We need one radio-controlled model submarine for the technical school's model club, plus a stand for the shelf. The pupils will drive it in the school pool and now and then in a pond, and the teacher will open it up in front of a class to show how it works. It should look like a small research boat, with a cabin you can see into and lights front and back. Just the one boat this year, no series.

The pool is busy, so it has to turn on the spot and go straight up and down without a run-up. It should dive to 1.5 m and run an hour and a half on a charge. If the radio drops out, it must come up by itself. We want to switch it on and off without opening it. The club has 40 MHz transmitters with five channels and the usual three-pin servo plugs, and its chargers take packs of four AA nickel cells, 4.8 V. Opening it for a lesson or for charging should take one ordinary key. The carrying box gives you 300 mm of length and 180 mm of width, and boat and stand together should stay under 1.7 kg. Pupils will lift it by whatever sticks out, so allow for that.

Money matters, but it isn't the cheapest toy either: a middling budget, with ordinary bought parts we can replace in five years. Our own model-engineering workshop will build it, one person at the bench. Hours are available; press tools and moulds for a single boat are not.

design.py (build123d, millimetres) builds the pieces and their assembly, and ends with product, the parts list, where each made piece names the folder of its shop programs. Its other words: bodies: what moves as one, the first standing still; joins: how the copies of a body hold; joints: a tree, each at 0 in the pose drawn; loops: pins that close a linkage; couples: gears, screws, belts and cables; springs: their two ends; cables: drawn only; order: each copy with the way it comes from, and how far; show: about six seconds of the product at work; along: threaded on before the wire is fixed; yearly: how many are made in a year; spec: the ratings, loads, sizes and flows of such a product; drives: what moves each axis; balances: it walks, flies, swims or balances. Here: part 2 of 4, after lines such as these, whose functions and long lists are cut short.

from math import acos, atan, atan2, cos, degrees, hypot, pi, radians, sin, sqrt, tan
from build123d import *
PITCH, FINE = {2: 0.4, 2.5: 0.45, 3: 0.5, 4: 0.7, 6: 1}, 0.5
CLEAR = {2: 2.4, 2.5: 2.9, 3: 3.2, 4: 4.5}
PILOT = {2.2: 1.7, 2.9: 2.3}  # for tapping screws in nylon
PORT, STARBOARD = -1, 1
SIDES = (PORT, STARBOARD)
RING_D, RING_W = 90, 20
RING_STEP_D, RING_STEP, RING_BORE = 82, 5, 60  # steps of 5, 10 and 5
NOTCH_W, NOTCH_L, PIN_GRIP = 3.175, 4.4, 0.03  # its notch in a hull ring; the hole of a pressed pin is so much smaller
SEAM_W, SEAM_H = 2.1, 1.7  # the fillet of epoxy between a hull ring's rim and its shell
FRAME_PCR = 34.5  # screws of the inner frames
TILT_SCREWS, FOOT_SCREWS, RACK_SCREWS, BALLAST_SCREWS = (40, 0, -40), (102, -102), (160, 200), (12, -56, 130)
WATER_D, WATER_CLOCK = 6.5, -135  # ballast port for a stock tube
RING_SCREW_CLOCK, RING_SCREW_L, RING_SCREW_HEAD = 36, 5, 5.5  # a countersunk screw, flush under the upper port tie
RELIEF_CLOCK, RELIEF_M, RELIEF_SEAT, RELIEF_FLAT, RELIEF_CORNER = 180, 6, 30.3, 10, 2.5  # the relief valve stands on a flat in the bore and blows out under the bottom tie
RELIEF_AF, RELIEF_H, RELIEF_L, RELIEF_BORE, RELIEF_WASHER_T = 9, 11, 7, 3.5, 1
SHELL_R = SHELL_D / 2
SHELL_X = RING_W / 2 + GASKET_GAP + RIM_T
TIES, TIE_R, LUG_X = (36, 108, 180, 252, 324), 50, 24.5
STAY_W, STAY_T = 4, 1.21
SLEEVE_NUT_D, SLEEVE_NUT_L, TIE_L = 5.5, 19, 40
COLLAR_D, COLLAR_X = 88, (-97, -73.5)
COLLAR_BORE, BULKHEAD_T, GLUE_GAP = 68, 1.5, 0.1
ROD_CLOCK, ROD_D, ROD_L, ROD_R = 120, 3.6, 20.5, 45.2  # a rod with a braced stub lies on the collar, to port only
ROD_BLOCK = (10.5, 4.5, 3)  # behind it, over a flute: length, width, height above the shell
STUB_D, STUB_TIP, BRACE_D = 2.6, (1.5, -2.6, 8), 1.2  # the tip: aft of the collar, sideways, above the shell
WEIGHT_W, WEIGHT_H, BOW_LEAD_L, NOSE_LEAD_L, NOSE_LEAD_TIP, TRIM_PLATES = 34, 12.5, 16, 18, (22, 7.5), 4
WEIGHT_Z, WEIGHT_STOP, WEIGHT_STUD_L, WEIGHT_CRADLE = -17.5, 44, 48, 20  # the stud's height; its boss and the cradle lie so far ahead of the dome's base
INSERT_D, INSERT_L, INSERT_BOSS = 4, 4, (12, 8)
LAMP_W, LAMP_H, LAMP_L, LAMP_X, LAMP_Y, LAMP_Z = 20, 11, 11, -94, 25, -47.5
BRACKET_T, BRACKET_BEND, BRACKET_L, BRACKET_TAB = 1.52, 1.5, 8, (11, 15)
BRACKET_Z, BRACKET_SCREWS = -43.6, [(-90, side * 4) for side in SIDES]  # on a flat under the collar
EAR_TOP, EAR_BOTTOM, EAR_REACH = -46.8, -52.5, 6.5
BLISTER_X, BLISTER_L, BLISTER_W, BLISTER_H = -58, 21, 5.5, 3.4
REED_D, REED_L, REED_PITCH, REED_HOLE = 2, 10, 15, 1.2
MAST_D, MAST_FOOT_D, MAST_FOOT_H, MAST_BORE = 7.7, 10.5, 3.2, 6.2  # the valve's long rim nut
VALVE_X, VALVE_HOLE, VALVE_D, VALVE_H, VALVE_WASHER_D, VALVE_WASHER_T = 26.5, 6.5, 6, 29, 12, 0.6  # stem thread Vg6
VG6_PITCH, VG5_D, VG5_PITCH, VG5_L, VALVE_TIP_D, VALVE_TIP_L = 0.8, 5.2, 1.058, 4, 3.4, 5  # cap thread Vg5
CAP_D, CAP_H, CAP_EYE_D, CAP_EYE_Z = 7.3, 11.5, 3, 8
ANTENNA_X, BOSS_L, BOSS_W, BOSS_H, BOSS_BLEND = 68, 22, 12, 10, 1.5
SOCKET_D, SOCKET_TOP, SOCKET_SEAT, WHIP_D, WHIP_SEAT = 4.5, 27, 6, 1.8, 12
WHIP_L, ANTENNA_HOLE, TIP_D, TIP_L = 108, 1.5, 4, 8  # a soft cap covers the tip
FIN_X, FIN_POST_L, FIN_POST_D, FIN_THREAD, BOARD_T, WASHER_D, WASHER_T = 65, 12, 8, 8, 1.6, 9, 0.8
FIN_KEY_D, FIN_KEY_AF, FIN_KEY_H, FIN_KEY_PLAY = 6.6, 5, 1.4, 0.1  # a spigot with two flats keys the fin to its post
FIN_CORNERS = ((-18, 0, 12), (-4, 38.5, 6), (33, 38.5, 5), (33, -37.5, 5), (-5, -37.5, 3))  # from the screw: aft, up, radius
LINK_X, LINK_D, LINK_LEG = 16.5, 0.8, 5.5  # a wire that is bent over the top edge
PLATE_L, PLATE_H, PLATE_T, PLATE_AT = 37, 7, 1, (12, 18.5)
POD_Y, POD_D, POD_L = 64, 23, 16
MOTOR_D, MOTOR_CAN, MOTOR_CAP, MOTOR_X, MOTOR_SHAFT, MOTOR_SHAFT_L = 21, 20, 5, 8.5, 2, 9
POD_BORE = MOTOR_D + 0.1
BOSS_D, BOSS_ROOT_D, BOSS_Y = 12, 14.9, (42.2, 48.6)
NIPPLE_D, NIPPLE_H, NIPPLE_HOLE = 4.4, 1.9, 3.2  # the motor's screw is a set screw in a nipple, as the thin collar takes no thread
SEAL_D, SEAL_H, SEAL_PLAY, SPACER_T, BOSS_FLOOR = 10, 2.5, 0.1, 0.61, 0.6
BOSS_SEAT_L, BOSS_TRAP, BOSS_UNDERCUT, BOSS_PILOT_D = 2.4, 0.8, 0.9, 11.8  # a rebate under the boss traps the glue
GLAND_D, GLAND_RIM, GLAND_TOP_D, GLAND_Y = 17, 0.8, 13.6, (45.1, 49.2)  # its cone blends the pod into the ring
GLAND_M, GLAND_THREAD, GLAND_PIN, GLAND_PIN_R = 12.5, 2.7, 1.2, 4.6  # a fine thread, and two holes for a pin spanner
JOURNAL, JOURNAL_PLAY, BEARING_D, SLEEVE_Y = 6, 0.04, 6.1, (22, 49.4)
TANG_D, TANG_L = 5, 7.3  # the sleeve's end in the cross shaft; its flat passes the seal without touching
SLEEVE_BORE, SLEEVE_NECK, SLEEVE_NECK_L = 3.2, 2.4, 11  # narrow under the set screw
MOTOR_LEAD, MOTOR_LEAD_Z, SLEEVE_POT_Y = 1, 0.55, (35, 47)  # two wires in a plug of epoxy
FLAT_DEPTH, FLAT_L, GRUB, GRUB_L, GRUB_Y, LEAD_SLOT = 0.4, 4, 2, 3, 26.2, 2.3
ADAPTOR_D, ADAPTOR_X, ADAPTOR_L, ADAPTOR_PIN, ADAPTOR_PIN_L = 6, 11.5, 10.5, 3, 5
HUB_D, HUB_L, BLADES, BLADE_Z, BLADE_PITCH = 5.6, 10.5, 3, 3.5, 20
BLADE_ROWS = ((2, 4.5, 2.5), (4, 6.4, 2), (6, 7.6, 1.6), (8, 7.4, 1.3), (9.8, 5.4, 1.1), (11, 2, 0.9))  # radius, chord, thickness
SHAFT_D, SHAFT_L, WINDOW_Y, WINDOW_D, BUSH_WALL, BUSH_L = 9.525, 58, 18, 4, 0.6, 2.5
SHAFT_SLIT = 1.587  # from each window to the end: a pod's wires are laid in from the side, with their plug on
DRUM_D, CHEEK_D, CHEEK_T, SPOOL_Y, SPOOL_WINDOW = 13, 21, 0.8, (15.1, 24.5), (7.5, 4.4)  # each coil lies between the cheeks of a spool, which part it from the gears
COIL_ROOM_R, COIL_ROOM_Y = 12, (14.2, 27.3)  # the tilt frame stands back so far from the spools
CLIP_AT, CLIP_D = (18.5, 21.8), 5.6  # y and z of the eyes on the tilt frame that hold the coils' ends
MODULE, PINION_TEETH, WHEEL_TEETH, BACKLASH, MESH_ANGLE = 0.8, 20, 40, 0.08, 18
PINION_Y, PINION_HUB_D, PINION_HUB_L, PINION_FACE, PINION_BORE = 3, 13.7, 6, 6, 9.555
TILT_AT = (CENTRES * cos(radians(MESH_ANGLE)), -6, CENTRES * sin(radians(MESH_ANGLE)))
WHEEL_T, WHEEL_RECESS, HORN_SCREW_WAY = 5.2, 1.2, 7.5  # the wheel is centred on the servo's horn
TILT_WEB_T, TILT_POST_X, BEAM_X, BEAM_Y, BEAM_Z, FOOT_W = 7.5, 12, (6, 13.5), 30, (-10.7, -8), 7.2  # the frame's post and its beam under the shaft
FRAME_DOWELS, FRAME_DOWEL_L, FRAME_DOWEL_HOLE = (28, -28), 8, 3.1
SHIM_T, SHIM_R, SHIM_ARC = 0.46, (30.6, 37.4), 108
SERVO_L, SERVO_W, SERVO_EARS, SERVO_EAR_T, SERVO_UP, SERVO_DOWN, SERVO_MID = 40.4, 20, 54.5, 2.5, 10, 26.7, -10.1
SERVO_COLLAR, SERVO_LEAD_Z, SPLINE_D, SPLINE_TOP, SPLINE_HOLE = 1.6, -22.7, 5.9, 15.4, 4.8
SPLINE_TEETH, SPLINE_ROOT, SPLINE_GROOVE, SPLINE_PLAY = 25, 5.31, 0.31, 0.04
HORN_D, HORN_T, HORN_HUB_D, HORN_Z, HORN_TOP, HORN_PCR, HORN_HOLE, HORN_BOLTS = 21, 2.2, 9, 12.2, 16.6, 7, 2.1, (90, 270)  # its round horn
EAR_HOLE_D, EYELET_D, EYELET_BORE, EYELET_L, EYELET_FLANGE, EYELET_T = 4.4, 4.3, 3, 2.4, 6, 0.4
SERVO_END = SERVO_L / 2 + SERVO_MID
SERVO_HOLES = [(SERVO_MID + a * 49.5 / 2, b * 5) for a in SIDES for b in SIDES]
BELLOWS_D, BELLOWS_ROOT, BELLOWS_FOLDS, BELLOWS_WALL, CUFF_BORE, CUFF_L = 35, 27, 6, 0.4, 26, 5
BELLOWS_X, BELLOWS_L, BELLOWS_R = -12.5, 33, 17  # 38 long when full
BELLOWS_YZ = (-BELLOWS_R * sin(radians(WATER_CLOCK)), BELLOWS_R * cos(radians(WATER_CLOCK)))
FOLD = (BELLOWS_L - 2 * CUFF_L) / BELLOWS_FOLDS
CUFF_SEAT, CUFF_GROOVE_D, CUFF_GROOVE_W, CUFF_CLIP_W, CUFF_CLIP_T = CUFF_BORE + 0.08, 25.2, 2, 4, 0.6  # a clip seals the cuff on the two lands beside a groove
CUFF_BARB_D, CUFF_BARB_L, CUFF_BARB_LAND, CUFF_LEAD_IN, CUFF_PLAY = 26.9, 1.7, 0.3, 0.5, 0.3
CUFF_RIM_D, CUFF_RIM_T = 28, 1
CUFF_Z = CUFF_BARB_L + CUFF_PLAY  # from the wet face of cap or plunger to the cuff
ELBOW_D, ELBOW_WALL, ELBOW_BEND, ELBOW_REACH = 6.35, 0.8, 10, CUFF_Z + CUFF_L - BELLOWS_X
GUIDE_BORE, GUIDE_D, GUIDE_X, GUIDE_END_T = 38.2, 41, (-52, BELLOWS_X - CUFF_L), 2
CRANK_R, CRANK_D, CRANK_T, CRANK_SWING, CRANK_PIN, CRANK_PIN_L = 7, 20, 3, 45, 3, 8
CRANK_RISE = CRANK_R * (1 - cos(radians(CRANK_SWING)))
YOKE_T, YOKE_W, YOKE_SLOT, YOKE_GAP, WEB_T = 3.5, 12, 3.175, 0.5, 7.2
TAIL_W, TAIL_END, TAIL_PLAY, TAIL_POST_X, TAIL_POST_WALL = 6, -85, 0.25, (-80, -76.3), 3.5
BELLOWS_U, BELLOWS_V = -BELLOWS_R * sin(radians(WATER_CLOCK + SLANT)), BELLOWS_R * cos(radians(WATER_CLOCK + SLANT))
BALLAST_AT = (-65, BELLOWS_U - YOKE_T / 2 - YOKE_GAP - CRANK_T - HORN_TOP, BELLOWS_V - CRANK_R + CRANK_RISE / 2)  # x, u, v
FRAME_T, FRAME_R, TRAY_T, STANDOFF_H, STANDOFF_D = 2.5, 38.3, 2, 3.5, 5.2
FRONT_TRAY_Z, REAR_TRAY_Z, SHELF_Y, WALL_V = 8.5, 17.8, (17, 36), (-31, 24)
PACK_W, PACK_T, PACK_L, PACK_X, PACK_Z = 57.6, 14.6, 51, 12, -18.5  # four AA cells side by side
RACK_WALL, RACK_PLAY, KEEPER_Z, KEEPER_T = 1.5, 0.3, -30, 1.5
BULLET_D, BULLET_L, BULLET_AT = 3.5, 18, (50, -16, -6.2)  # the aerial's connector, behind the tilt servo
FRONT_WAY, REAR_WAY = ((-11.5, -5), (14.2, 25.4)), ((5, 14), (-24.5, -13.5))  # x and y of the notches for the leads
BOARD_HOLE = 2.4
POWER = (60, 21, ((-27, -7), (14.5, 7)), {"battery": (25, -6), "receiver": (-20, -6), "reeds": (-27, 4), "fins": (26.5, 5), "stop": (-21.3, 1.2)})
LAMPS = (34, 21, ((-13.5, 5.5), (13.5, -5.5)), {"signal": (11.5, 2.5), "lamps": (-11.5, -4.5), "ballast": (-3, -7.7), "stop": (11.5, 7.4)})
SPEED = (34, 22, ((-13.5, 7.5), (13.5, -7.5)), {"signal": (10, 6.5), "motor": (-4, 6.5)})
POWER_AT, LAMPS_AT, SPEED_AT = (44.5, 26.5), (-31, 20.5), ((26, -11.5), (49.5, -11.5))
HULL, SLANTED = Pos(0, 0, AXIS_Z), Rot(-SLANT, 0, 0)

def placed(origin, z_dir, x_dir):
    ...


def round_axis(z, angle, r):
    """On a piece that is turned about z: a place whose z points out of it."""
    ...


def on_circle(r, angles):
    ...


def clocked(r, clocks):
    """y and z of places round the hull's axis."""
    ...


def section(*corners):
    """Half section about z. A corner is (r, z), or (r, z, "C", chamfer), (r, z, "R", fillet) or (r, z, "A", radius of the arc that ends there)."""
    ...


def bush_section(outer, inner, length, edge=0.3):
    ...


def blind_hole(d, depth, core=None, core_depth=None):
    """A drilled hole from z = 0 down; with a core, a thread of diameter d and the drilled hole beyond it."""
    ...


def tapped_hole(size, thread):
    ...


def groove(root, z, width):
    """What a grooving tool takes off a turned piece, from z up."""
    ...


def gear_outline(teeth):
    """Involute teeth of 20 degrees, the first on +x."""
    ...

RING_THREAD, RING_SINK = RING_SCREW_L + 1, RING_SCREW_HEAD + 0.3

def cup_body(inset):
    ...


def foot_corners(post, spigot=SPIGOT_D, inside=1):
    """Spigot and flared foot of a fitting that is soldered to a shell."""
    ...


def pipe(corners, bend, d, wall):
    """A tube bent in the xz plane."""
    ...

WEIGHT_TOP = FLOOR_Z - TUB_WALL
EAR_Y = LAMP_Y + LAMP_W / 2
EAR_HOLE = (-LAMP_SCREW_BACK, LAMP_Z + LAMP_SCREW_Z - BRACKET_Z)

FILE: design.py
EAR_CORNERS = [(0, -BRACKET_T - BRACKET_BEND), (0, EAR_TOP - BRACKET_Z), (-EAR_REACH, EAR_TOP - BRACKET_Z), (-EAR_REACH, EAR_BOTTOM - BRACKET_Z),
               (3, EAR_BOTTOM - BRACKET_Z), (BRACKET_L, -7), (BRACKET_L, -BRACKET_T - BRACKET_BEND)]


def make_lamp_bracket():
    """Its top lies on z = 0 and its front edge on x = 0."""
    drop = BRACKET_T + BRACKET_BEND
    with BuildPart() as bracket:
        with BuildSketch(Plane.YZ):
            with Locations((0, -2 * drop)):
                RectangleRounded(2 * (EAR_Y + BRACKET_T), 4 * drop, drop)
                RectangleRounded(2 * EAR_Y, 4 * drop - 2 * BRACKET_T, BRACKET_BEND, mode=Mode.SUBTRACT)
            Rectangle(3 * EAR_Y, 2 * drop, mode=Mode.INTERSECT)
        extrude(amount=BRACKET_L)
        with BuildSketch() as tab:
            Rectangle(*BRACKET_TAB, align=(Align.MIN, Align.CENTER))
            fillet(tab.vertices().group_by(Axis.X)[-1], 2)
        extrude(amount=-BRACKET_T)
        with BuildSketch(Plane.XZ.offset(EAR_Y), Plane.XZ.offset(-EAR_Y - BRACKET_T)):
            Polygon(*EAR_CORNERS, align=None)
            with Locations(EAR_HOLE):
                Circle(BOARD_HOLE / 2, mode=Mode.SUBTRACT)
        extrude(amount=BRACKET_T)
        with Locations(*[(x - LAMP_X, y) for x, y in BRACKET_SCREWS]):
            Hole(CLEAR[2] / 2)
    return bracket.part


# ---------------------------------------------------------------- fittings on the shells
def hull_under():
    """The shell as a fitting on top of it sees it."""
    return Solid.make_cylinder(SHELL_R, 60, Plane((-30, 0, -SHELL_R), z_dir=(1, 0, 0)))


def make_reed_blister():
    with BuildPart() as blister:
        with BuildSketch(Plane.XY.offset(-0.5)):
            SlotOverall(BLISTER_L, BLISTER_W)
        extrude(amount=BLISTER_H + 0.5)
        fillet(blister.edges().group_by(Axis.Z)[-1], 2)
        with BuildSketch(Plane.XY.offset(-0.5)):
            SlotOverall(REED_PITCH + 2.4, REED_D + 0.5)
        extrude(amount=REED_D + 0.8, mode=Mode.SUBTRACT)
        add(hull_under(), mode=Mode.SUBTRACT)
    return blister.part


def make_rod_block():
    """z out of the hull and x aft, from the collar's rear edge."""
    with BuildPart() as block:
        with Locations((GLUE_GAP, 0, ROD_BLOCK[2])):
            Box(*ROD_BLOCK[:2], 2 * ROD_BLOCK[2], align=(Align.MIN, Align.CENTER, Align.MAX))
        fillet(block.edges().group_by(Axis.Z)[-1], 0.6)
        with Locations(Pos(-SHELL_X - COLLAR_X[1], 0, -SHELL_R) * Rot(0, -90, 0)):
            add(cup_body(0), mode=Mode.SUBTRACT)
    return block.part


def make_side_rod():
    """In the same frame as its block."""
    height, tip = ROD_R - SHELL_R, Vector(STUB_TIP)
    root, heel = Vector(-STUB_D / 2 - 0.3, 0, height), Vector(ROD_BLOCK[0] - 2, 0, ROD_BLOCK[2] - 0.2)
    with BuildPart() as rod:
        with BuildSketch(Plane.YZ):
            with Locations((0, height)):
                Circle(ROD_D / 2)
        extrude(amount=-ROD_L)
        fillet(rod.edges().group_by(Axis.X)[0], 0.8)
        for d, start, end in ((STUB_D, root, tip), (BRACE_D, root + (tip - root) * 0.7, heel)):
            with BuildSketch(Plane(start, z_dir=end - start)):
                Circle(d / 2)
            extrude(amount=(end - start).length)
        add(make_rod_block(), mode=Mode.SUBTRACT)
        with Locations((0, 0, -SHELL_R)):
            Cylinder(COLLAR_D / 2, 3 * ROD_L, rotation=(0, 90, 0), mode=Mode.SUBTRACT)
    return rod.part


def make_antenna_boss():
    with BuildPart() as boss:
        with BuildSketch(Plane.XZ) as side:
            Polygon((-BOSS_L / 2, -2), (BOSS_L / 2, -2), (BOSS_L / 2, 2.5), (BOSS_L / 5, BOSS_H), (-BOSS_L / 5, BOSS_H), (-BOSS_L / 2, 2.5), align=None)
            fillet(side.vertices().group_by(Axis.Y)[-1], 6)
        extrude(amount=BOSS_W / 2, both=True)
        with BuildSketch(Plane.YZ):
            Polygon((-BOSS_W / 2, -3), (BOSS_W / 2, -3), (BOSS_W / 2, 0), (BOSS_W / 2 - 2, BOSS_H + 1), (2 - BOSS_W / 2, BOSS_H + 1), (-BOSS_W / 2, 0), align=None)
        extrude(amount=BOSS_L, both=True, mode=Mode.INTERSECT)
        with BuildSketch(Plane.XY.offset(-1)):  # the blend into the shell
            RectangleRounded(BOSS_L + 2 * BOSS_BLEND, BOSS_W + 3 * BOSS_BLEND, 2 * BOSS_BLEND + 1)
        extrude(amount=2 * BOSS_BLEND, taper=40)
        with Locations(Pos(SHELL_X - ANTENNA_X, 0, -SHELL_R) * Rot(0, 90, 0)):
            add(cup_body(0), mode=Mode.SUBTRACT)
        with Locations((0, 0, BOSS_H)):
            CounterBoreHole(ANTENNA_HOLE / 2 + 0.25, SOCKET_D / 2 + GLUE_GAP, SOCKET_SEAT)
    return boss.part


SOCKET_L = SOCKET_TOP - BOSS_H + SOCKET_SEAT
WHIP_HOLE, SOCKET_CUP = 1.9, 3


def socket_section():
    return section((0, 0), (SOCKET_D / 2, 0, "C", 0.3), (SOCKET_D / 2, SOCKET_L, "C", 0.7), (0, SOCKET_L))


def make_antenna_socket():
    with BuildPart() as socket:
        revolve(socket_section(), Axis.Z)
        with Locations((0, 0, SOCKET_L)):
            add(blind_hole(WHIP_HOLE, WHIP_SEAT), mode=Mode.SUBTRACT)
        with Locations(Rot(180, 0, 0)):
            add(blind_hole(ANTENNA_HOLE, SOCKET_CUP), mode=Mode.SUBTRACT)  # solder cup
    return socket.part


def make_whip():
    with BuildPart() as whip:
        revolve(bush_section(WHIP_D, 0, WHIP_L), Axis.Z)
    return whip.part


MAST_L = VALVE_H - VALVE_WASHER_T - 0.2


def valve_nut_section():
    return section((VALVE_D / 2, 0), (MAST_FOOT_D / 2, 0, "C", 0.3), (MAST_FOOT_D / 2, MAST_FOOT_H, "C", 0.6), (MAST_D / 2, MAST_FOOT_H), (MAST_D / 2, MAST_L, "C", 0.3),
                   (MAST_BORE / 2, MAST_L), (MAST_BORE / 2, MAST_FOOT_H), (VALVE_D / 2, MAST_FOOT_H))


def make_valve_nut():
    with BuildPart() as nut:
        revolve(valve_nut_section(), Axis.Z)
    return nut.part


CAP_THREAD, CAP_CORE, CAP_CORE_DEPTH, CAP_EYE_DEPTH = VG5_L + 1.6, 4.2, VG5_L + VALVE_TIP_L + 0.3, 0.8


def valve_cap_section():
    return section((0, 0), (CAP_D / 2, 0, "C", 0.3), (CAP_D / 2, CAP_H, "R", 3), (0, CAP_H))


def make_valve_cap():
    with BuildPart() as cap:
        revolve(valve_cap_section(), Axis.Z)
        with Locations(Rot(180, 0, 0)):
            add(blind_hole(VG5_D, CAP_THREAD, CAP_CORE, CAP_CORE_DEPTH), mode=Mode.SUBTRACT)
        with Locations(round_axis(CAP_EYE_Z, 0, CAP_D / 2)):
            Cylinder(CAP_EYE_D / 2, 2 * CAP_EYE_DEPTH, mode=Mode.SUBTRACT)
    return cap.part


FIN_KEY_TOP = FIN_POST_L + FIN_KEY_H


def fin_post_section():
    return section(*foot_corners(FIN_POST_D), (FIN_POST_D / 2, FIN_POST_L), (FIN_KEY_D / 2, FIN_POST_L), (FIN_KEY_D / 2, FIN_KEY_TOP, "C", 0.3), (0, FIN_KEY_TOP))


def make_fin_post():
    with BuildPart() as post:
        revolve(fin_post_section(), Axis.Z)
        with Locations(*[(side * (FIN_KEY_AF + FIN_KEY_D) / 2, 0, FIN_POST_L) for side in SIDES]):
            Box(FIN_KEY_D, FIN_KEY_D, FIN_KEY_H, align=(Align.CENTER, Align.CENTER, Align.MIN), mode=Mode.SUBTRACT)
        with Locations((0, 0, FIN_KEY_TOP)):
            add(tapped_hole(3, FIN_THREAD), mode=Mode.SUBTRACT)
    return post.part


def fin_hole():
    with BuildSketch() as sketch:
        Circle(FIN_KEY_D / 2 + FIN_KEY_PLAY)
        Rectangle(FIN_KEY_AF + FIN_KEY_PLAY, 2 * FIN_KEY_D, mode=Mode.INTERSECT)
        fillet(sketch.vertices(), 0.6)
    return sketch.sketch


def fin_outline(side):
    """Seen from the hull, where the tracks lie."""
    with BuildSketch() as sketch:
        Polygon(*[(side * x, z) for x, z, _ in FIN_CORNERS][::-side], align=None)
        for x, z, r in FIN_CORNERS:
            fillet(sketch.vertices().sort_by_distance((side * x, z, 0))[0], r)
        add(fin_hole(), mode=Mode.SUBTRACT)
    return sketch.sketch


def fin(side):
    with BuildPart() as board:
        extrude(fin_outline(side), BOARD_T, dir=(0, 0, 1))
    return board.part


def make_port_fin():
    return fin(PORT)


def make_starboard_fin():
    return fin(STARBOARD)


LINK_R = (BOARD_T + LINK_D) / 2


def make_fin_link():
    with BuildPart() as link:
        with BuildLine(Plane.XZ) as path:
            Line((-LINK_R, -LINK_LEG), (-LINK_R, 0))
            ThreePointArc((-LINK_R, 0), (0, LINK_R), (LINK_R, 0))
            Line((LINK_R, 0), (LINK_R, -LINK_LEG))
        with BuildSketch(Plane((-LINK_R, 0, -LINK_LEG))):
            Circle(LINK_D / 2)
        sweep(path=path.line)
    return link.part


def make_name_plate():
    with BuildPart() as plate:
        with BuildSketch():
            RectangleRounded(PLATE_L, PLATE_H, 0.8)
        extrude(amount=PLATE_T)
    return plate.part


# ---------------------------------------------------------------- pods
BOSS_LENGTH = BOSS_Y[1] - BOSS_Y[0]
BOSS_BORE = JOURNAL + 0.4


def pod_boss_section():
    root, end = BOSS_ROOT_D / 2, BOSS_LENGTH - BOSS_UNDERCUT
    return section((BOSS_BORE / 2, 0), (root - BOSS_TRAP, 0), (root - BOSS_TRAP, BOSS_TRAP), (root, BOSS_TRAP), (root, BOSS_SEAT_L), (GLAND_M / 2, BOSS_SEAT_L),
                   (GLAND_M / 2, end - 0.35), (BOSS_PILOT_D / 2, end), (BOSS_PILOT_D / 2, BOSS_LENGTH),
                   (SEAL_D / 2, BOSS_LENGTH, "C", 0.3), (SEAL_D / 2, BOSS_FLOOR), (BOSS_BORE / 2, BOSS_FLOOR))


def make_pod_boss():
    with BuildPart() as boss:
        revolve(pod_boss_section(), Axis.Z)
        add(groove(BOSS_PILOT_D, BOSS_SEAT_L, BOSS_UNDERCUT), mode=Mode.SUBTRACT)
    return boss.part


GLAND_L, GLAND_DEPTH = GLAND_Y[1] - GLAND_Y[0], BOSS_Y[1] - GLAND_Y[0]


def seal_gland_section():
    """Its lip seats on the end of the boss."""
    core = (GLAND_M - FINE) / 2
    return section((GLAND_M / 2, 0), (GLAND_D / 2, 0), (GLAND_D / 2, GLAND_RIM), (GLAND_TOP_D / 2, GLAND_L), (BOSS_BORE / 2, GLAND_L), (BOSS_BORE / 2, GLAND_DEPTH),
                   (core, GLAND_DEPTH), (core, GLAND_THREAD), (GLAND_M / 2, GLAND_THREAD))


def make_seal_gland():
    with BuildPart() as gland:
        revolve(seal_gland_section(), Axis.Z)
        with PolarLocations(GLAND_PIN_R, 2):
            Hole(GLAND_PIN / 2)
    return gland.part


def make_seal_spacer():
    with BuildPart() as spacer:
        with BuildSketch():
            Circle(SEAL_D / 2 - SEAL_PLAY)
            Circle(BOSS_BORE / 2, mode=Mode.SUBTRACT)
        extrude(amount=SPACER_T)
    return spacer.part


SLEEVE_D = JOURNAL - JOURNAL_PLAY
SADDLE_Z = POD_Y - POD_D / 2 - SLEEVE_Y[0]
SLEEVE_L = SADDLE_Z + 2
TANG_FLAT = TANG_D / 2 - FLAT_DEPTH


def sleeve_section():
    tang, shoulder = (TANG_D - JOURNAL_PLAY) / 2, SLEEVE_Y[1] - SLEEVE_Y[0]
    return section((0, 0), (tang, 0, "C", 0.4), (tang, TANG_L), (SLEEVE_D / 2, TANG_L + 1.5), (SLEEVE_D / 2, shoulder),
                   (BOSS_D / 2, shoulder, "C", 0.2), (BOSS_D / 2, SLEEVE_L), (0, SLEEVE_L))


def make_pod_sleeve():
    """z points out of the hull, x aft."""
    with BuildPart() as sleeve:
        revolve(sleeve_section(), Axis.Z)
        Hole(SLEEVE_NECK / 2)
        with Locations((0, 0, SLEEVE_L)):
            add(blind_hole(SLEEVE_BORE, SLEEVE_L - SLEEVE_NECK_L), mode=Mode.SUBTRACT)
        with Locations((0, 0, POD_Y - SLEEVE_Y[0])):
            Cylinder(POD_D / 2, POD_L, rotation=(0, 90, 0), mode=Mode.SUBTRACT)
        with Locations((0, 0, SADDLE_Z - LEAD_SLOT)):  # the leads come out ahead
            Box(BOSS_D, SLEEVE_BORE, BOSS_D, align=(Align.MAX, Align.CENTER, Align.MIN), mode=Mode.SUBTRACT)
        with Locations((-TANG_FLAT, 0, GRUB_Y - SLEEVE_Y[0])):
            Box(JOURNAL, JOURNAL, FLAT_L, align=(Align.MAX, Align.CENTER, Align.CENTER), mode=Mode.SUBTRACT)
    return sleeve.part


def motor_collar_section():
    return section((POD_BORE / 2, -POD_L / 2, "C", 0.3), (POD_D / 2, -POD_L / 2, "C", 0.2), (POD_D / 2, POD_L / 2, "C", 0.2), (POD_BORE / 2, POD_L / 2, "C", 0.3))


def make_motor_collar():
    with BuildPart() as collar:
        revolve(motor_collar_section(), Axis.Z)
        with Locations(round_axis(0, 0, POD_D / 2)):
            Cylinder(NIPPLE_HOLE / 2, 4, mode=Mode.SUBTRACT)
    return collar.part


def nipple_section():
    spigot, inside = (NIPPLE_HOLE - GLUE_GAP) / 2, (POD_D - POD_BORE - GLUE_GAP) / 2
    return section((0, -inside), (spigot, -inside), (spigot, 0), (NIPPLE_D / 2, 0), (NIPPLE_D / 2, NIPPLE_H), (0, NIPPLE_H))


def make_collar_nipple():
    with BuildPart() as nipple:
        revolve(nipple_section(), Axis.Z)
        Hole(GRUB / 2)
    return nipple.part


ADAPTOR_BORE, ADAPTOR_DEPTH, ADAPTOR_GRUB = MOTOR_SHAFT + 0.03, 7.5, 3
HUB_BORE, HUB_DEPTH = ADAPTOR_PIN - 0.1, ADAPTOR_PIN_L + 0.5  # the pin is knurled


def adaptor_section():
    top = ADAPTOR_L + ADAPTOR_PIN_L
    return section((0, 0), (ADAPTOR_D / 2, 0, "C", 0.3), (ADAPTOR_D / 2, ADAPTOR_L, "C", 0.3), (ADAPTOR_PIN / 2, ADAPTOR_L), (ADAPTOR_PIN / 2, top, "C", 0.4), (0, top))


def make_propeller_adaptor():
    with BuildPart() as adaptor:
        revolve(adaptor_section(), Axis.Z)
        with Locations(Rot(180, 0, 0)):
            add(blind_hole(ADAPTOR_BORE, ADAPTOR_DEPTH), mode=Mode.SUBTRACT)
        with Locations(round_axis(ADAPTOR_GRUB, 180, ADAPTOR_D / 2)):
            Cylinder(2 / 2, ADAPTOR_D, mode=Mode.SUBTRACT)  # set screw
    return adaptor.part


def make_port_propeller():
    with BuildPart() as blade:
        for r, chord, thick in BLADE_ROWS:
            with BuildSketch(Plane((r, 0, BLADE_Z), x_dir=(0, 1, 0), z_dir=(1, 0, 0))):
                Ellipse(chord / 2, thick / 2, rotation=-degrees(atan(BLADE_PITCH / (2 * pi * r))))
        loft()
    with BuildPart() as screw:
        revolve(section((0, 0), (HUB_D / 2, 0), (HUB_D / 2, HUB_L - 4), (1, HUB_L, "A", -7), (0, HUB_L)), Axis.Z)
        with PolarLocations(0, BLADES):
            add(blade.part)
        with Locations(Rot(180, 0, 0)):
            add(blind_hole(HUB_BORE, HUB_DEPTH), mode=Mode.SUBTRACT)
    return screw.part


def make_starboard_propeller():
    with BuildPart() as screw:
        add(mirror(make_port_propeller(), Plane.XZ, mode=Mode.PRIVATE))  # of the other hand
    return screw.part


# ---------------------------------------------------------------- tilt drive
PINION_GRUB_Y = PINION_Y + PINION_HUB_L / 2
PINION_D, WHEEL_D = (MODULE * (teeth + 2) for teeth in (PINION_TEETH, WHEEL_TEETH))


def cross_shaft_section():
    return section(*[(d / 2, end * SHAFT_L / 2, "C", 0.4) for d, end in ((TANG_D, -1), (SHAFT_D, -1), (SHAFT_D, 1), (TANG_D, 1))])


def make_cross_shaft():
    """z to starboard, x aft; the motor leads leave by the windows on top (-y), and the sleeves' set screws are reached from ahead."""
    with BuildPart() as shaft:
        revolve(cross_shaft_section(), Axis.Z)
        with Locations(*[round_axis(side * WINDOW_Y, -90, SHAFT_D / 2) for side in SIDES]):
            Cylinder(WINDOW_D / 2, SHAFT_D, mode=Mode.SUBTRACT)
        with Locations(*[(0, -SHAFT_D / 2, side * SHAFT_L / 2) for side in SIDES]):
            Box(SHAFT_SLIT, SHAFT_D, SHAFT_L - 2 * WINDOW_Y, mode=Mode.SUBTRACT)
        with Locations(*[round_axis(side * GRUB_Y, 180, SHAFT_D / 2) for side in SIDES]):
            Cylinder(GRUB / 2, SHAFT_D, mode=Mode.SUBTRACT)
        with Locations((SHAFT_D / 2 - FLAT_DEPTH, 0, PINION_GRUB_Y)):
            Box(JOURNAL, SHAFT_D, FLAT_L, align=(Align.MIN, Align.CENTER, Align.CENTER), mode=Mode.SUBTRACT)
    return shaft.part


def make_coil_spool():
    """z out along the shaft, x aft; its window and slit lie over the shaft's, toward -y."""
    bore, drum, cheek, length, window = SHAFT_D / 2 + GLUE_GAP, DRUM_D / 2, CHEEK_D / 2, SPOOL_Y[1] - SPOOL_Y[0], WINDOW_Y - SPOOL_Y[0]
    with BuildPart() as spool:
        revolve(section((bore, 0, "C", 0.3), (cheek, 0), (cheek, CHEEK_T, "R", 0.4), (drum, CHEEK_T), (drum, length - CHEEK_T),
                        (cheek, length - CHEEK_T, "R", 0.4), (cheek, length), (bore, length)), Axis.Z)
        with Locations((0, 0, CHEEK_T)):
            Box(SPOOL_WINDOW[0], cheek, SPOOL_WINDOW[1], align=(Align.CENTER, Align.MAX, Align.MIN), mode=Mode.SUBTRACT)
        with Locations((0, 0, window)):
            Box(SHAFT_SLIT, CHEEK_D, length, align=(Align.CENTER, Align.MAX, Align.MIN), mode=Mode.SUBTRACT)
    return spool.part


def pinion_section(d):
    tip, top = d / 2, PINION_HUB_L + PINION_FACE
    return section((PINION_BORE / 2, 0, "C", 0.4), (PINION_HUB_D / 2, 0, "C", 0.3), (PINION_HUB_D / 2, PINION_HUB_L), (tip, PINION_HUB_L), (tip, top), (PINION_BORE / 2, top))


def make_pinion():
    with BuildPart() as pinion:
        extrude(gear_outline(PINION_TEETH), PINION_HUB_L + PINION_FACE, dir=(0, 0, 1))
        revolve(pinion_section(PINION_D + 1), Axis.Z, mode=Mode.INTERSECT)
        with Locations(round_axis(PINION_HUB_L / 2, 0, PINION_HUB_D / 2)):
            Cylinder(GRUB / 2, PINION_HUB_D / 2, mode=Mode.SUBTRACT)
    return pinion.part


WHEEL_SEAT = HORN_D + 0.1

def wheel_section(d):
    """z = 0 lies on the horn."""
    top = WHEEL_T - WHEEL_RECESS
    return section((HORN_SCREW_WAY / 2, 0), (WHEEL_SEAT / 2, 0), (WHEEL_SEAT / 2, -WHEEL_RECESS, "C", 0.3), (d / 2, -WHEEL_RECESS), (d / 2, top), (HORN_SCREW_WAY / 2, top))


def make_servo_wheel():
    with BuildPart() as wheel:
        extrude(Pos(0, 0, -WHEEL_RECESS) * gear_outline(WHEEL_TEETH), WHEEL_T, dir=(0, 0, 1))
        revolve(wheel_section(WHEEL_D + 1), Axis.Z, mode=Mode.INTERSECT)
        with Locations(*on_circle(HORN_PCR, HORN_BOLTS)):
            Hole(2 / 2)
    return wheel.part


def frame_flange(first, last, screws, radii=(RING_BORE / 2, FRAME_R)):
    """The sector that lies on the ring's rib, between two clock angles, in y and z."""
    with BuildSketch() as sketch:
        Circle(radii[1])
        Circle(radii[0], mode=Mode.SUBTRACT)
        Polygon((0, 0), *clocked(2 * FRAME_R, [first + (last - first) * k / 4 for k in range(5)]), align=None, mode=Mode.INTERSECT)
        with Locations(*clocked(FRAME_PCR, screws)):
            Circle(CLEAR[3] / 2 + 0.1, mode=Mode.SUBTRACT)
    return sketch.sketch


def make_frame_shim():
    with BuildPart() as shim:
        extrude(frame_flange(-SHIM_ARC, SHIM_ARC, TILT_SCREWS + FOOT_SCREWS + FRAME_DOWELS, SHIM_R), SHIM_T, dir=(0, 0, 1))
    return shim.part


def block(x, y, z):
    """A box between pairs of coordinates."""
    return Solid.make_box(x[1] - x[0], y[1] - y[0], z[1] - z[0], Plane((x[0], y[0], z[0])))


def standoff():
    """Boss for a board's tapping screw, on a tray."""
    with BuildPart() as boss:
        Cylinder(STANDOFF_D / 2, STANDOFF_H, align=(Align.CENTER, Align.CENTER, Align.MIN))
    return boss.part


def servo_window():
    """Window and pilot holes for a servo, in its own frame."""
    with BuildPart() as window:
        with Locations((SERVO_MID, 0)):
            Box(SERVO_L + 0.5, SERVO_W + 0.5, 24)
        with Locations((SERVO_END, 0)):  # notch for the lead
            Box(4, 5, 24)
        Cylinder(HORN_D / 2 + 0.3, 24)  # the horn passes
        with Locations(*SERVO_HOLES):
            Cylinder(PILOT[2.9] / 2, 24)
    return window.part


RIB_X = RING_W / 2 - RING_STEP
TILT_SEAT = RIB_X + SHIM_T
TILT_SERVO = placed(TILT_AT, (0, 1, 0), (-1, 0, 0))
BALLAST_SERVO = SLANTED * placed(BALLAST_AT, (0, 1, 0), (0, 0, -1))
SHELF_Z = PACK_Z + PACK_T / 2 + RACK_PLAY
SPEED_BOARDS = [Pos(x, y, REAR_TRAY_Z + TRAY_T + STANDOFF_H) * Rot(0, 0, 90) for x, y in SPEED_AT]
POWER_BOARD, LAMP_BOARD = (Pos(*xy, z + TRAY_T + STANDOFF_H) for xy, z in ((POWER_AT, SHELF_Z), (LAMPS_AT, FRONT_TRAY_Z)))
REAR_POSTS = [place * Pos(*hole) for place in SPEED_BOARDS for hole in SPEED[2]]
SHELF_POSTS, FRONT_POSTS = ([place * Pos(*hole) for hole in board[2]] for place, board in ((POWER_BOARD, POWER), (LAMP_BOARD, LAMPS)))


def make_tilt_frame():
    """About the ring's middle. The servo's web stands on a post, which is held by the flange above the shaft and by a beam with two feet below it."""
    front, end, web = TILT_SEAT, TILT_AT[0] - SERVO_MID + SERVO_EARS / 2 + 1, (TILT_AT[1] - TILT_WEB_T, TILT_AT[1])
    feet, dowels, tray = clocked(FRAME_PCR, FOOT_SCREWS), clocked(FRAME_PCR, FRAME_DOWELS), (REAR_TRAY_Z, REAR_TRAY_Z + TRAY_T)
    with BuildPart() as frame:
        with BuildSketch(Plane.YZ.offset(front)):
            add(frame_flange(-50, 50, TILT_SCREWS))
            with Locations(dowels[0]):
                Circle(FRAME_DOWEL_HOLE / 2, mode=Mode.SUBTRACT)
            with Locations(dowels[1]):
                SlotCenterToCenter(0.8, FRAME_DOWEL_HOLE, mode=Mode.SUBTRACT)
            with Locations(*[(y * (1 - 2 / FRAME_PCR), z) for y, z in feet]):
                SlotCenterToCenter(4, FOOT_W)
            with Locations(*feet):
                Circle(CLEAR[3] / 2 + 0.1, mode=Mode.SUBTRACT)
            with Locations(*[(side * CLIP_AT[0], CLIP_AT[1]) for side in SIDES]):
                Circle(CLIP_D / 2)
                SlotOverall(2.2 * MOTOR_LEAD, 1.1 * MOTOR_LEAD, mode=Mode.SUBTRACT)
                Rectangle(0.8 * MOTOR_LEAD, CLIP_D, align=(Align.CENTER, Align.MAX), mode=Mode.SUBTRACT)
        flange = extrude(amount=FRAME_T, mode=Mode.PRIVATE)
        add(block((front, end), (-30, 6), tray))
        add(block(*REAR_WAY, tray), mode=Mode.SUBTRACT)
        add(block((front, end), web, (BEAM_Z[0], REAR_TRAY_Z)))
        add(block((front, TILT_POST_X), web, (REAR_TRAY_Z, FRAME_PCR)))
        with BuildSketch(Plane.XY.offset(BEAM_Z[0])):  # the beam, braced to the web
            Polygon((BEAM_X[0], -BEAM_Y), (BEAM_X[1], -BEAM_Y), (BULLET_AT[0] - 5, web[0]), (BULLET_AT[0] - 5, web[1]), (BEAM_X[1], 8), (BEAM_X[1], BEAM_Y), (BEAM_X[0], BEAM_Y), align=None)
        extrude(amount=BEAM_Z[1] - BEAM_Z[0])
        add(flange)
        with Locations(*[(front, side * (COIL_ROOM_Y[1] + BEAM_Y) / 2, BEAM_Z[0]) for side in SIDES]):  # ribs from the feet to the beam
            Box(BEAM_X[1] - front, BEAM_Y - COIL_ROOM_Y[1], FOOT_W - 1, align=(Align.MIN, Align.CENTER, Align.MIN))
        with Locations(*[(0, side * sum(COIL_ROOM_Y) / 2) for side in SIDES]):
            Cylinder(COIL_ROOM_R, COIL_ROOM_Y[1] - COIL_ROOM_Y[0], rotation=(90, 0, 0), mode=Mode.SUBTRACT)
        with BuildSketch(Plane.YZ.offset(end)):  # eye for the aerial's connector
            with Locations(BULLET_AT[1:]):
                Circle(BULLET_D / 2 + 1.6)
                Circle(BULLET_D / 2 + GLUE_GAP, mode=Mode.SUBTRACT)
        extrude(amount=-6)
        with Locations(*[post * Pos(0, 0, -STANDOFF_H) for post in REAR_POSTS]):
            add(standoff())
        with Locations(*REAR_POSTS):
            Hole(PILOT[2.2] / 2, STANDOFF_H + TRAY_T)
        with Locations(TILT_SERVO):
            add(servo_window(), mode=Mode.SUBTRACT)
    return frame.part


RACK_END = PACK_X + PACK_L + RACK_PLAY


def make_battery_rack():
    """About the ring's middle; the pack slides in from behind, under the power board's shelf."""
    wide, thick = PACK_W + 2 * RACK_PLAY, PACK_T + 2 * RACK_PLAY
    with BuildPart() as rack:
        with BuildSketch(Plane.YZ.offset(RIB_X + 0.3)):
            with Locations((0, PACK_Z)):
                SlotOverall(wide + 2 * RACK_WALL, thick + 2 * RACK_WALL)
            with Locations((0, PACK_Z + thick / 2 - 0.8)):
                Rectangle(2 * wide, thick, align=(Align.CENTER, Align.MIN), mode=Mode.SUBTRACT)
        extrude(amount=PACK_X - RIB_X - 0.3)
        with BuildSketch(Plane.YZ.offset(RIB_X)):  # only a rim stops the pack
            with Locations((0, PACK_Z + 3)):
                SlotOverall(wide - 14, thick)
        extrude(amount=PACK_X, mode=Mode.SUBTRACT)
        with BuildSketch(Plane.YZ.offset(PACK_X)):
            with Locations((0, PACK_Z)):
                SlotOverall(wide + 2 * RACK_WALL, thick + 2 * RACK_WALL)
            with Locations((0, KEEPER_Z + 0.5)):
                Rectangle(7, 8)
            with Locations((0, PACK_Z)):
                SlotOverall(wide, thick, mode=Mode.SUBTRACT)
            with Locations((0, PACK_Z + thick / 2 - 0.8)):
                Rectangle(2 * wide, thick, align=(Align.CENTER, Align.MIN), mode=Mode.SUBTRACT)
        extrude(amount=RACK_END - PACK_X)
        extrude(Plane.YZ.offset(RIB_X) * frame_flange(128, 232, RACK_SCREWS), FRAME_T, dir=(1, 0, 0))
        add(block((RIB_X + 1, PACK_X), (-3.5, 3.5), (KEEPER_Z - 3.5, PACK_Z - thick / 2)))
        add(block((BEAM_X[1] + 1, RACK_END), (wide / 2, wide / 2 + RACK_WALL + 0.5), (PACK_Z - 2, SHELF_Z)))
        add(block((BEAM_X[1] + 1, RACK_END), SHELF_Y, (SHELF_Z, SHELF_Z + TRAY_T)))
        with Locations(*[post * Pos(0, 0, -STANDOFF_H) for post in SHELF_POSTS]):
            add(standoff())
        with Locations(*SHELF_POSTS):
            Hole(PILOT[2.2] / 2, STANDOFF_H + TRAY_T)
        with Locations(Pos(RACK_END, 0, KEEPER_Z) * Rot(0, 90, 0)):
            Hole(PILOT[2.9] / 2, 10)
    return rack.part


def make_battery_keeper():
    with BuildPart() as keeper:
        with BuildSketch():
            with Locations((6, 0)):
                SlotCenterToCenter(12, 8)
            Circle(CLEAR[3] / 2, mode=Mode.SUBTRACT)
        extrude(amount=KEEPER_T)
    return keeper.part


# ---------------------------------------------------------------- ballast
PLUNGER_X = BELLOWS_X - BELLOWS_L + CUFF_L
WET_FACE_X = PLUNGER_X + CUFF_Z
YOKE_REACH = WET_FACE_X - BALLAST_AT[0]
ELBOW_L = RING_D / 2 - 1 - BELLOWS_R
CUFF_GROOVE_Z, CUFF_RIM_Z = CUFF_Z + (CUFF_L - CUFF_GROOVE_W) / 2, CUFF_Z + CUFF_L
CUFF_BACK = CUFF_RIM_Z + CUFF_RIM_T


def make_water_elbow():
    return pipe([(0, ELBOW_L), (0, 0), (-ELBOW_REACH, 0)], ELBOW_BEND, ELBOW_D, ELBOW_WALL)


def cuff_corners():
    """Barb and rim for a cuff, from the wet face; its seat is sunk between them."""
    bore, barb, rim = CUFF_BORE / 2, CUFF_BARB_D / 2, CUFF_RIM_D / 2
    return [(bore - CUFF_LEAD_IN, 0), (bore, CUFF_LEAD_IN), (barb, CUFF_BARB_L - CUFF_BARB_LAND), (barb, CUFF_RIM_Z), (rim, CUFF_RIM_Z), (rim, CUFF_BACK)]


def bellows_cap_section():
    """z = 0 is the wet face."""
    return section((WATER_D / 2, 0), *cuff_corners(), (WATER_D / 2, CUFF_BACK, "C", 0.5))


def make_bellows_cap():
    with BuildPart() as cap:
        revolve(bellows_cap_section(), Axis.Z)
        add(groove(CUFF_SEAT, CUFF_BARB_L, CUFF_PLAY + CUFF_L), mode=Mode.SUBTRACT)
        add(groove(CUFF_GROOVE_D, CUFF_GROOVE_Z, CUFF_GROOVE_W), mode=Mode.SUBTRACT)
    return cap.part


PLUNGER_L, YOKE_END, YOKE_SLOT_L = WET_FACE_X - TAIL_END, YOKE_REACH + 5, CRANK_RISE + 1


def plunger_section():
    """z ahead from the wet face."""
    return section((0, 0), *cuff_corners(), (YOKE_W / 2, CUFF_BACK), (YOKE_W / 2, YOKE_END, "C", 1),
                   (TAIL_W / 2, YOKE_END), (TAIL_W / 2, PLUNGER_L, "C", 0.6), (0, PLUNGER_L))


def make_plunger():
    """x along v, y along u; two flats make yoke and tail of its stem."""
    with BuildPart() as plunger:
        revolve(plunger_section(), Axis.Z)
        add(groove(CUFF_SEAT, CUFF_BARB_L, CUFF_PLAY + CUFF_L), mode=Mode.SUBTRACT)
        add(groove(CUFF_GROOVE_D, CUFF_GROOVE_Z, CUFF_GROOVE_W), mode=Mode.SUBTRACT)
        with Locations(*[(0, side * (YOKE_T + YOKE_W) / 2, CUFF_BACK) for side in SIDES]):
            Box(2 * YOKE_W, YOKE_W, PLUNGER_L, align=(Align.CENTER, Align.CENTER, Align.MIN), mode=Mode.SUBTRACT)
        with BuildSketch(Plane.XZ):
            with Locations((0, YOKE_REACH)):
                SlotCenterToCenter(YOKE_SLOT_L, YOKE_SLOT)
        extrude(amount=YOKE_T, both=True, mode=Mode.SUBTRACT)
    return plunger.part


CRANK_HOLE = CRANK_PIN - PIN_GRIP


def crank_section():
    return section((HORN_SCREW_WAY / 2, 0), (CRANK_D / 2, 0), (CRANK_D / 2, CRANK_T), (HORN_SCREW_WAY / 2, CRANK_T))


def make_ballast_crank():
    with BuildPart() as crank:
        revolve(crank_section(), Axis.Z)
        with Locations((CRANK_R, 0)):
            Hole(CRANK_HOLE / 2)
        with Locations(*on_circle(HORN_PCR, HORN_BOLTS)):
            Hole(2 / 2)
    return crank.part


WALL_U = (BALLAST_AT[1], BALLAST_AT[1] + SERVO_EAR_T)


def make_ballast_frame():
    """About the ring's middle: the slanted wall with the servo's web, the guide tube, the tail's post and the lamp board's tray."""
    nose, middle, tray = GUIDE_X[0] - GUIDE_END_T, BALLAST_AT[2] - SERVO_MID, (FRONT_TRAY_Z, FRONT_TRAY_Z + TRAY_T)
    about = lambda centre, half: (centre - half, centre + half)
    bridge, across = (BELLOWS_U + YOKE_T, BELLOWS_U + YOKE_T + FRAME_T), about(BELLOWS_V, TAIL_W / 2 + TAIL_POST_WALL)
    with BuildPart() as frame:
        extrude(Plane.YZ.offset(-RIB_X) * frame_flange(-80, 156, BALLAST_SCREWS), FRAME_T, dir=(-1, 0, 0))
        add(block((GUIDE_X[0], -RIB_X - 0.5), (1, 33), tray))
        add(block(*FRONT_WAY, tray), mode=Mode.SUBTRACT)
        add(block(GUIDE_X, about(BELLOWS_YZ[0], 9), (0, FRONT_TRAY_Z)))
        with BuildSketch(Plane.YZ.offset(nose)):
            with Locations(BELLOWS_YZ):
                Circle(GUIDE_D / 2)
        extrude(amount=GUIDE_X[1] - nose)
        with Locations(SLANTED):
            add(block((nose, -RIB_X - 1), WALL_U, WALL_V))
            add(block((-RIB_X - 7, -RIB_X - 1), WALL_U, about(0, FRAME_PCR)))
            add(block((TAIL_POST_X[0], GUIDE_X[0] + 4), (WALL_U[1], WALL_U[1] + WEB_T), about(middle, SERVO_EARS / 2 + 1)))
            add(block(TAIL_POST_X, (WALL_U[1], bridge[1]), across))
            add(block((TAIL_POST_X[0], nose), bridge, across))
            add(block(TAIL_POST_X, about(BELLOWS_U, YOKE_T / 2 + TAIL_PLAY), about(BELLOWS_V, TAIL_W / 2 + TAIL_PLAY)), mode=Mode.SUBTRACT)
            add(block((nose, GUIDE_X[0]), about(BELLOWS_U, YOKE_T / 2 + TAIL_PLAY), about(BELLOWS_V, YOKE_W / 2 + TAIL_PLAY)), mode=Mode.SUBTRACT)
        with Locations(Pos(GUIDE_X[0], *BELLOWS_YZ) * Rot(0, 90, 0)):
            Cylinder(GUIDE_BORE / 2, -GUIDE_X[0], align=(Align.CENTER, Align.CENTER, Align.MIN), mode=Mode.SUBTRACT)
        with Locations(*[post * Pos(0, 0, -STANDOFF_H) for post in FRONT_POSTS]):
            add(standoff())
        with Locations(*FRONT_POSTS):
            Hole(PILOT[2.2] / 2, STANDOFF_H + TRAY_T)
        with Locations(BALLAST_SERVO):
            add(servo_window(), mode=Mode.SUBTRACT)
    return frame.part


# ---------------------------------------------------------------- boards
def board_outline(board):
    with BuildSketch() as sketch:
        RectangleRounded(board[0], board[1], 1.5)
    return sketch.sketch


def bare_board(board):
    with BuildPart() as bare:
        extrude(board_outline(board), BOARD_T)
        with Locations(*board[2]):
            Hole(BOARD_HOLE / 2)
    return bare.part


def make_power_board():
    return bare_board(POWER)


def make_lamp_board():
    return bare_board(LAMPS)


def make_speed_controller():
    return bare_board(SPEED)


# ---------------------------------------------------------------- bought parts
def ring_of(outer, inner, length):
    with BuildPart() as ring:
        with BuildSketch():
            Circle(outer / 2)
            if inner:
                Circle(inner / 2, mode=Mode.SUBTRACT)
        extrude(amount=length)
    return ring.part


def pan_screw(d, length, head, high, slotted=False, point=None):
    tip = [(0, -length), (0.2, -length), (d / 2, point - length)] if point else [(0, -length), (d / 2, -length, "C", 0.12 * d)]
    with BuildPart() as screw:
        revolve(section(*tip, (d / 2, 0), (head / 2, 0), (head / 2, high, "R", high * 0.55), (0, high)), Axis.Z)
        with Locations((0, 0, high)):
            if slotted:
                Box(head, d / 4, high * 0.8, mode=Mode.SUBTRACT)
            else:
                Box(d, d / 5, high, mode=Mode.SUBTRACT)
                Box(d / 5, d, high, mode=Mode.SUBTRACT)
    return screw.part


def make_tie_screw():
    with BuildPart() as screw:
        revolve(section((0, -TIE_L), (1.5, -TIE_L, "C", 0.36), (1.5, 0), (2.75, 0), (2.75, 3, "C", 0.3), (0, 3)), Axis.Z)
        with BuildSketch(Plane.XY.offset(3)):
            RegularPolygon(2.5 / 2, 6, major_radius=False)
        extrude(amount=-1.65, mode=Mode.SUBTRACT)
    return screw.part


def make_horn_screw():
    with BuildPart() as screw:
        revolve(section((0, -5), (1.5, -5, "C", 0.36), (1.5, 0), (3.45, 0), (3.45, 0.7), (2.6, 0.7), (1.3, 1.65, "A", -3.5), (0, 1.65)), Axis.Z)
        with BuildSketch(Plane.XY.offset(1.65)):
            RegularPolygon(2 / 2, 6, major_radius=False)
        extrude(amount=-1.1, mode=Mode.SUBTRACT)
    return screw.part


def make_ring_screw():
    """z = 0 is the head's top."""
    head, rim = RING_SCREW_HEAD / 2, (RING_SINK - RING_SCREW_HEAD) / 2
    with BuildPart() as screw:
        revolve(section((0, -RING_SCREW_L), (1.5, -RING_SCREW_L, "C", 0.36), (1.5, 1.5 - head - rim), (head, -rim), (head, 0), (0, 0)), Axis.Z)
        Box(2 * head, 0.8, 1.4, mode=Mode.SUBTRACT)
    return screw.part


def grub_screw(d, length, key=None):
    """With a hexagon socket, or else a slot."""
    with BuildPart() as screw:
        revolve(section((0, -length), (d / 2, -length, "C", 0.12 * d), (d / 2, 0), (0, 0)), Axis.Z)
        with BuildSketch():
            if key:
                RegularPolygon(key / 2, 6, major_radius=False)
            else:
                Rectangle(2 * d, d / 5)
        extrude(amount=-0.4 * (length if key else d), mode=Mode.SUBTRACT)
    return screw.part


def threaded_rod(d, length):
    with BuildPart() as stud:
        revolve(section((0, -length), (d / 2, -length, "C", 0.12 * d), (d / 2, 0), (0, 0)), Axis.Z)
    return stud.part


def hex_nut(d, flats, high):
    corner = flats / sqrt(3)
    bevel = (corner - flats / 2) * 0.8
    with BuildPart() as nut:
        with BuildSketch():
            RegularPolygon(corner, 6)
        extrude(amount=high)
        revolve(section((d / 2, 0), (flats / 2, 0), (corner + 0.01, bevel), (corner + 0.01, high - bevel), (flats / 2, high), (d / 2, high)), Axis.Z, mode=Mode.INTERSECT)
    return nut.part


def make_stud_insert():
    with BuildPart() as insert:
        revolve(section((3 / 2, -INSERT_L), (INSERT_D / 2, -INSERT_L), (INSERT_D / 2, 0), (3 / 2, 0)), Axis.Z)
    return insert.part


def make_relief_valve():
    """z = 0 bears on its washer."""
    with BuildPart() as valve:
        with BuildSketch():
            RegularPolygon(RELIEF_AF / 2, 6, major_radius=False)
        extrude(amount=RELIEF_H)
        add(threaded_rod(RELIEF_M, RELIEF_L))
        with Locations((0, 0, RELIEF_H), Pos(0, 0, -RELIEF_L) * Rot(180, 0, 0)):
            add(blind_hole(RELIEF_BORE, RELIEF_L), mode=Mode.SUBTRACT)
    return valve.part


def bow_weight(length, tip=(WEIGHT_W, WEIGHT_H)):
    """z ahead along its stud, x up; its top lies against the floor."""
    with BuildPart() as weight:
        for z, (wide, high) in ((0, (WEIGHT_W, WEIGHT_H)), (length, tip)):
            with BuildSketch(Plane((WEIGHT_TOP - WEIGHT_Z, 0, z))):
                Rectangle(high, wide, align=(Align.MAX, Align.CENTER))
        loft(ruled=True)
        Hole(CLEAR[3] / 2)
    return weight.part


def make_servo_eyelet():
    """z = 0 is the underside of its flange."""
    with BuildPart() as eyelet:
        revolve(section((EYELET_BORE / 2, -EYELET_L), (EYELET_D / 2, -EYELET_L, "C", 0.3), (EYELET_D / 2, 0), (EYELET_FLANGE / 2, 0),
                        (EYELET_FLANGE / 2, EYELET_T), (EYELET_BORE / 2, EYELET_T)), Axis.Z)
    return eyelet.part


def dowel_pin(d, length):
    with BuildPart() as pin:
        revolve(bush_section(d, 0, length), Axis.Z)
    return pin.part


def make_servo_case():
    with BuildPart() as case:
        with BuildSketch(Plane.XY.offset(-SERVO_DOWN)):
            with Locations((SERVO_MID, 0)):
                RectangleRounded(SERVO_L, SERVO_W, 1)
        extrude(amount=SERVO_UP + SERVO_DOWN)
        with BuildSketch():
            with Locations((SERVO_MID, 0)):
                RectangleRounded(SERVO_EARS, SERVO_W, 1.6)
            with Locations(*SERVO_HOLES):
                Circle(EAR_HOLE_D / 2, mode=Mode.SUBTRACT)
        extrude(amount=SERVO_EAR_T)
        with BuildSketch(Plane.XY.offset(SERVO_UP)):
            Circle(13 / 2)
            with Locations((-8, 0)):
                Circle(10 / 2)
        extrude(amount=SERVO_COLLAR)
        with Locations((0, 0, SERVO_UP + SERVO_COLLAR)):
            Hole(SPLINE_D / 2 + 0.05, 2)
    return case.part


def make_servo_output():
    with BuildPart() as output:
        with BuildSketch(Plane.XY.offset(SPLINE_TOP)):
            Circle(SPLINE_D / 2)
        extrude(amount=SERVO_UP + SERVO_COLLAR - 2 - SPLINE_TOP)
        with BuildSketch(Plane.XY.offset(SPLINE_TOP)):
            with PolarLocations(SPLINE_D / 2, SPLINE_TEETH):
                Rectangle(SPLINE_D - SPLINE_ROOT, SPLINE_GROOVE)
        extrude(amount=HORN_Z - SPLINE_TOP, mode=Mode.SUBTRACT)
        with Locations((0, 0, SPLINE_TOP)):
            Hole(3 / 2, SPLINE_HOLE)
    return output.part


def spline_corners():
    """The bore for a standard servo's spline of 25 teeth; one of its ribs lies on +x."""
    half, inner, outer = (SPLINE_GROOVE - SPLINE_PLAY) / 2, SPLINE_ROOT / 2 + SPLINE_PLAY, (SPLINE_D + SPLINE_PLAY) / 2
    rib = ((outer, -half), (inner, -half), (inner, half), (outer, half))
    return [tuple(Vector(corner).rotate(Axis.Z, 360 * k / SPLINE_TEETH))[:2] for k in range(SPLINE_TEETH) for corner in rib]


def make_servo_horn():
    """In the servo's frame; its screw clamps its web on the end of the spline."""
    under = HORN_TOP - HORN_T
    with BuildPart() as horn:
        revolve(section((CLEAR[3] / 2, HORN_Z), (HORN_HUB_D / 2, HORN_Z), (HORN_HUB_D / 2, under), (HORN_D / 2, under), (HORN_D / 2, HORN_TOP), (CLEAR[3] / 2, HORN_TOP)), Axis.Z)
        with BuildSketch(Plane.XY.offset(HORN_Z)):
            Polygon(*spline_corners(), align=None)
        extrude(amount=SPLINE_TOP - HORN_Z, mode=Mode.SUBTRACT)
        with Locations(*on_circle(HORN_PCR, HORN_BOLTS)):
            Hole(HORN_HOLE / 2)
    return horn.part


TAG_AT = (5.5, 7.5)  # the two solder tags, outboard and up or down from the shaft
CRIMP_W, CRIMP_L, CRIMP_T = 3, 2.5, 0.5  # two tabs of the can hold its end cap
BRUSH_W, BRUSH_H, CAP_HOLE_D, CAP_HOLE_R = 5, 1.4, 1.8, 7.5  # the end cap's raised brush housing, and its holes


def crimp_tabs():
    with BuildPart() as tabs:
        with BuildSketch(Plane.XY.offset(-MOTOR_CAN)):
            Circle(MOTOR_D / 2)
            Circle(MOTOR_D / 2 - CRIMP_T, mode=Mode.SUBTRACT)
            Rectangle(CRIMP_W, 2 * MOTOR_D, mode=Mode.INTERSECT)
        extrude(amount=-CRIMP_L)
    return tabs.part


def make_motor_can():
    with BuildPart() as can:
        revolve(section((1.03, -MOTOR_CAN), (MOTOR_D / 2, -MOTOR_CAN), (MOTOR_D / 2, 0, "R", 1), (3.1, 0), (3.1, 1.6, "R", 0.5), (1.03, 1.6)), Axis.Z)
        add(crimp_tabs())
    return can.part


def make_motor_cap():
    """x points outboard."""
    back, flat = -MOTOR_CAN - MOTOR_CAP, MOTOR_D / 2 - 1.8
    with BuildPart() as cap:
        revolve(section((0, back - 2), (5, back - 2, "R", 0.6), (5, back), (MOTOR_D / 2, back, "R", 0.8), (MOTOR_D / 2, -MOTOR_CAN), (0, -MOTOR_CAN)), Axis.Z)
        with Locations((0, 0, back)):
            Box(flat, BRUSH_W, 2 * BRUSH_H, align=(Align.MIN, Align.CENTER, Align.CENTER))
        with Locations((flat, 0, back)):
            Box(4, MOTOR_D, 2 * MOTOR_CAP - 2, align=(Align.MIN, Align.CENTER, Align.CENTER), mode=Mode.SUBTRACT)
        with Locations(*[(TAG_AT[0], side * TAG_AT[1], back) for side in SIDES]):
            Box(2, 0.5, 3)
        with Locations((0, 0, back - 2), *[(0, side * CAP_HOLE_R, back) for side in SIDES]):
            Cylinder(CAP_HOLE_D / 2, 2, mode=Mode.SUBTRACT)
        add(crimp_tabs(), mode=Mode.SUBTRACT)
    return cap.part


def make_motor_shaft():
    with BuildPart() as shaft:
        revolve(section((0, -MOTOR_CAN + 0.2), (MOTOR_SHAFT / 2, -MOTOR_CAN + 0.2), (MOTOR_SHAFT / 2, MOTOR_SHAFT_L, "C", 0.2), (0, MOTOR_SHAFT_L)), Axis.Z)
    return shaft.part


def make_lip_seal():
    """The heel on z = 0, the lips toward +z."""
    r, w, h = JOURNAL / 2, (SEAL_D - JOURNAL) / 2, SEAL_H
    half = [(0.3, 1), (0.12, 1), (-0.03, 0.82), (0.05, 0.4), (0.02, 0.06), (0.07, 0)]
    with BuildPart() as seal:
        revolve(section((r + w / 2, 0.55 * h), *[(r + a * w, b * h) for a, b in half], *[(r + (1 - a) * w, b * h) for a, b in reversed(half)]), Axis.Z)
    return seal.part


def bellows_between(start, end):
    """A length of the bellows at half stroke; z = 0 is the mouth of its neck, the cuff on the cap."""
    folds = [((BELLOWS_D if k % 2 else BELLOWS_ROOT) / 2, CUFF_L + k * FOLD / 2) for k in range(2 * BELLOWS_FOLDS + 1)]
    inner, bore = [(r - 1.6 * BELLOWS_WALL, z) for r, z in folds[1:-1]], CUFF_BORE / 2
    with BuildPart() as bellows:
        revolve(section((bore, 0), (BELLOWS_ROOT / 2, 0), *folds, (BELLOWS_ROOT / 2, BELLOWS_L), (bore, BELLOWS_L), (bore, BELLOWS_L - CUFF_L),
                        *reversed(inner), (bore, CUFF_L)), Axis.Z)
        with Locations((0, 0, start)):
            Cylinder(BELLOWS_D, end - start, align=(Align.CENTER, Align.CENTER, Align.MIN), mode=Mode.INTERSECT)
    return bellows.part


def make_bellows_neck():
    return bellows_between(0, CUFF_L)


def make_bellows():
    return bellows_between(CUFF_L, BELLOWS_L - CUFF_L)


def make_bellows_head():
    return bellows_between(BELLOWS_L - CUFF_L, BELLOWS_L)


def make_seam_fillet():
    """Epoxy between a hull ring's rim and its shell, in the shell's frame; it runs over the stays."""
    with BuildPart() as seam:
        revolve(section((SHELL_R, -GLUE_GAP), (SHELL_R + SEAM_H, -GLUE_GAP), (SHELL_R + SEAM_H, 0.2), (SHELL_R, SEAM_W)), Axis.Z)
        with Locations(*[round_axis(0, clock, SHELL_R + STAY_T) for clock in TIES]):
            Box(SEAM_W, STAY_W, 2 * STAY_T, align=(Align.MAX, Align.CENTER, Align.MAX), mode=Mode.SUBTRACT)
    return seam.part
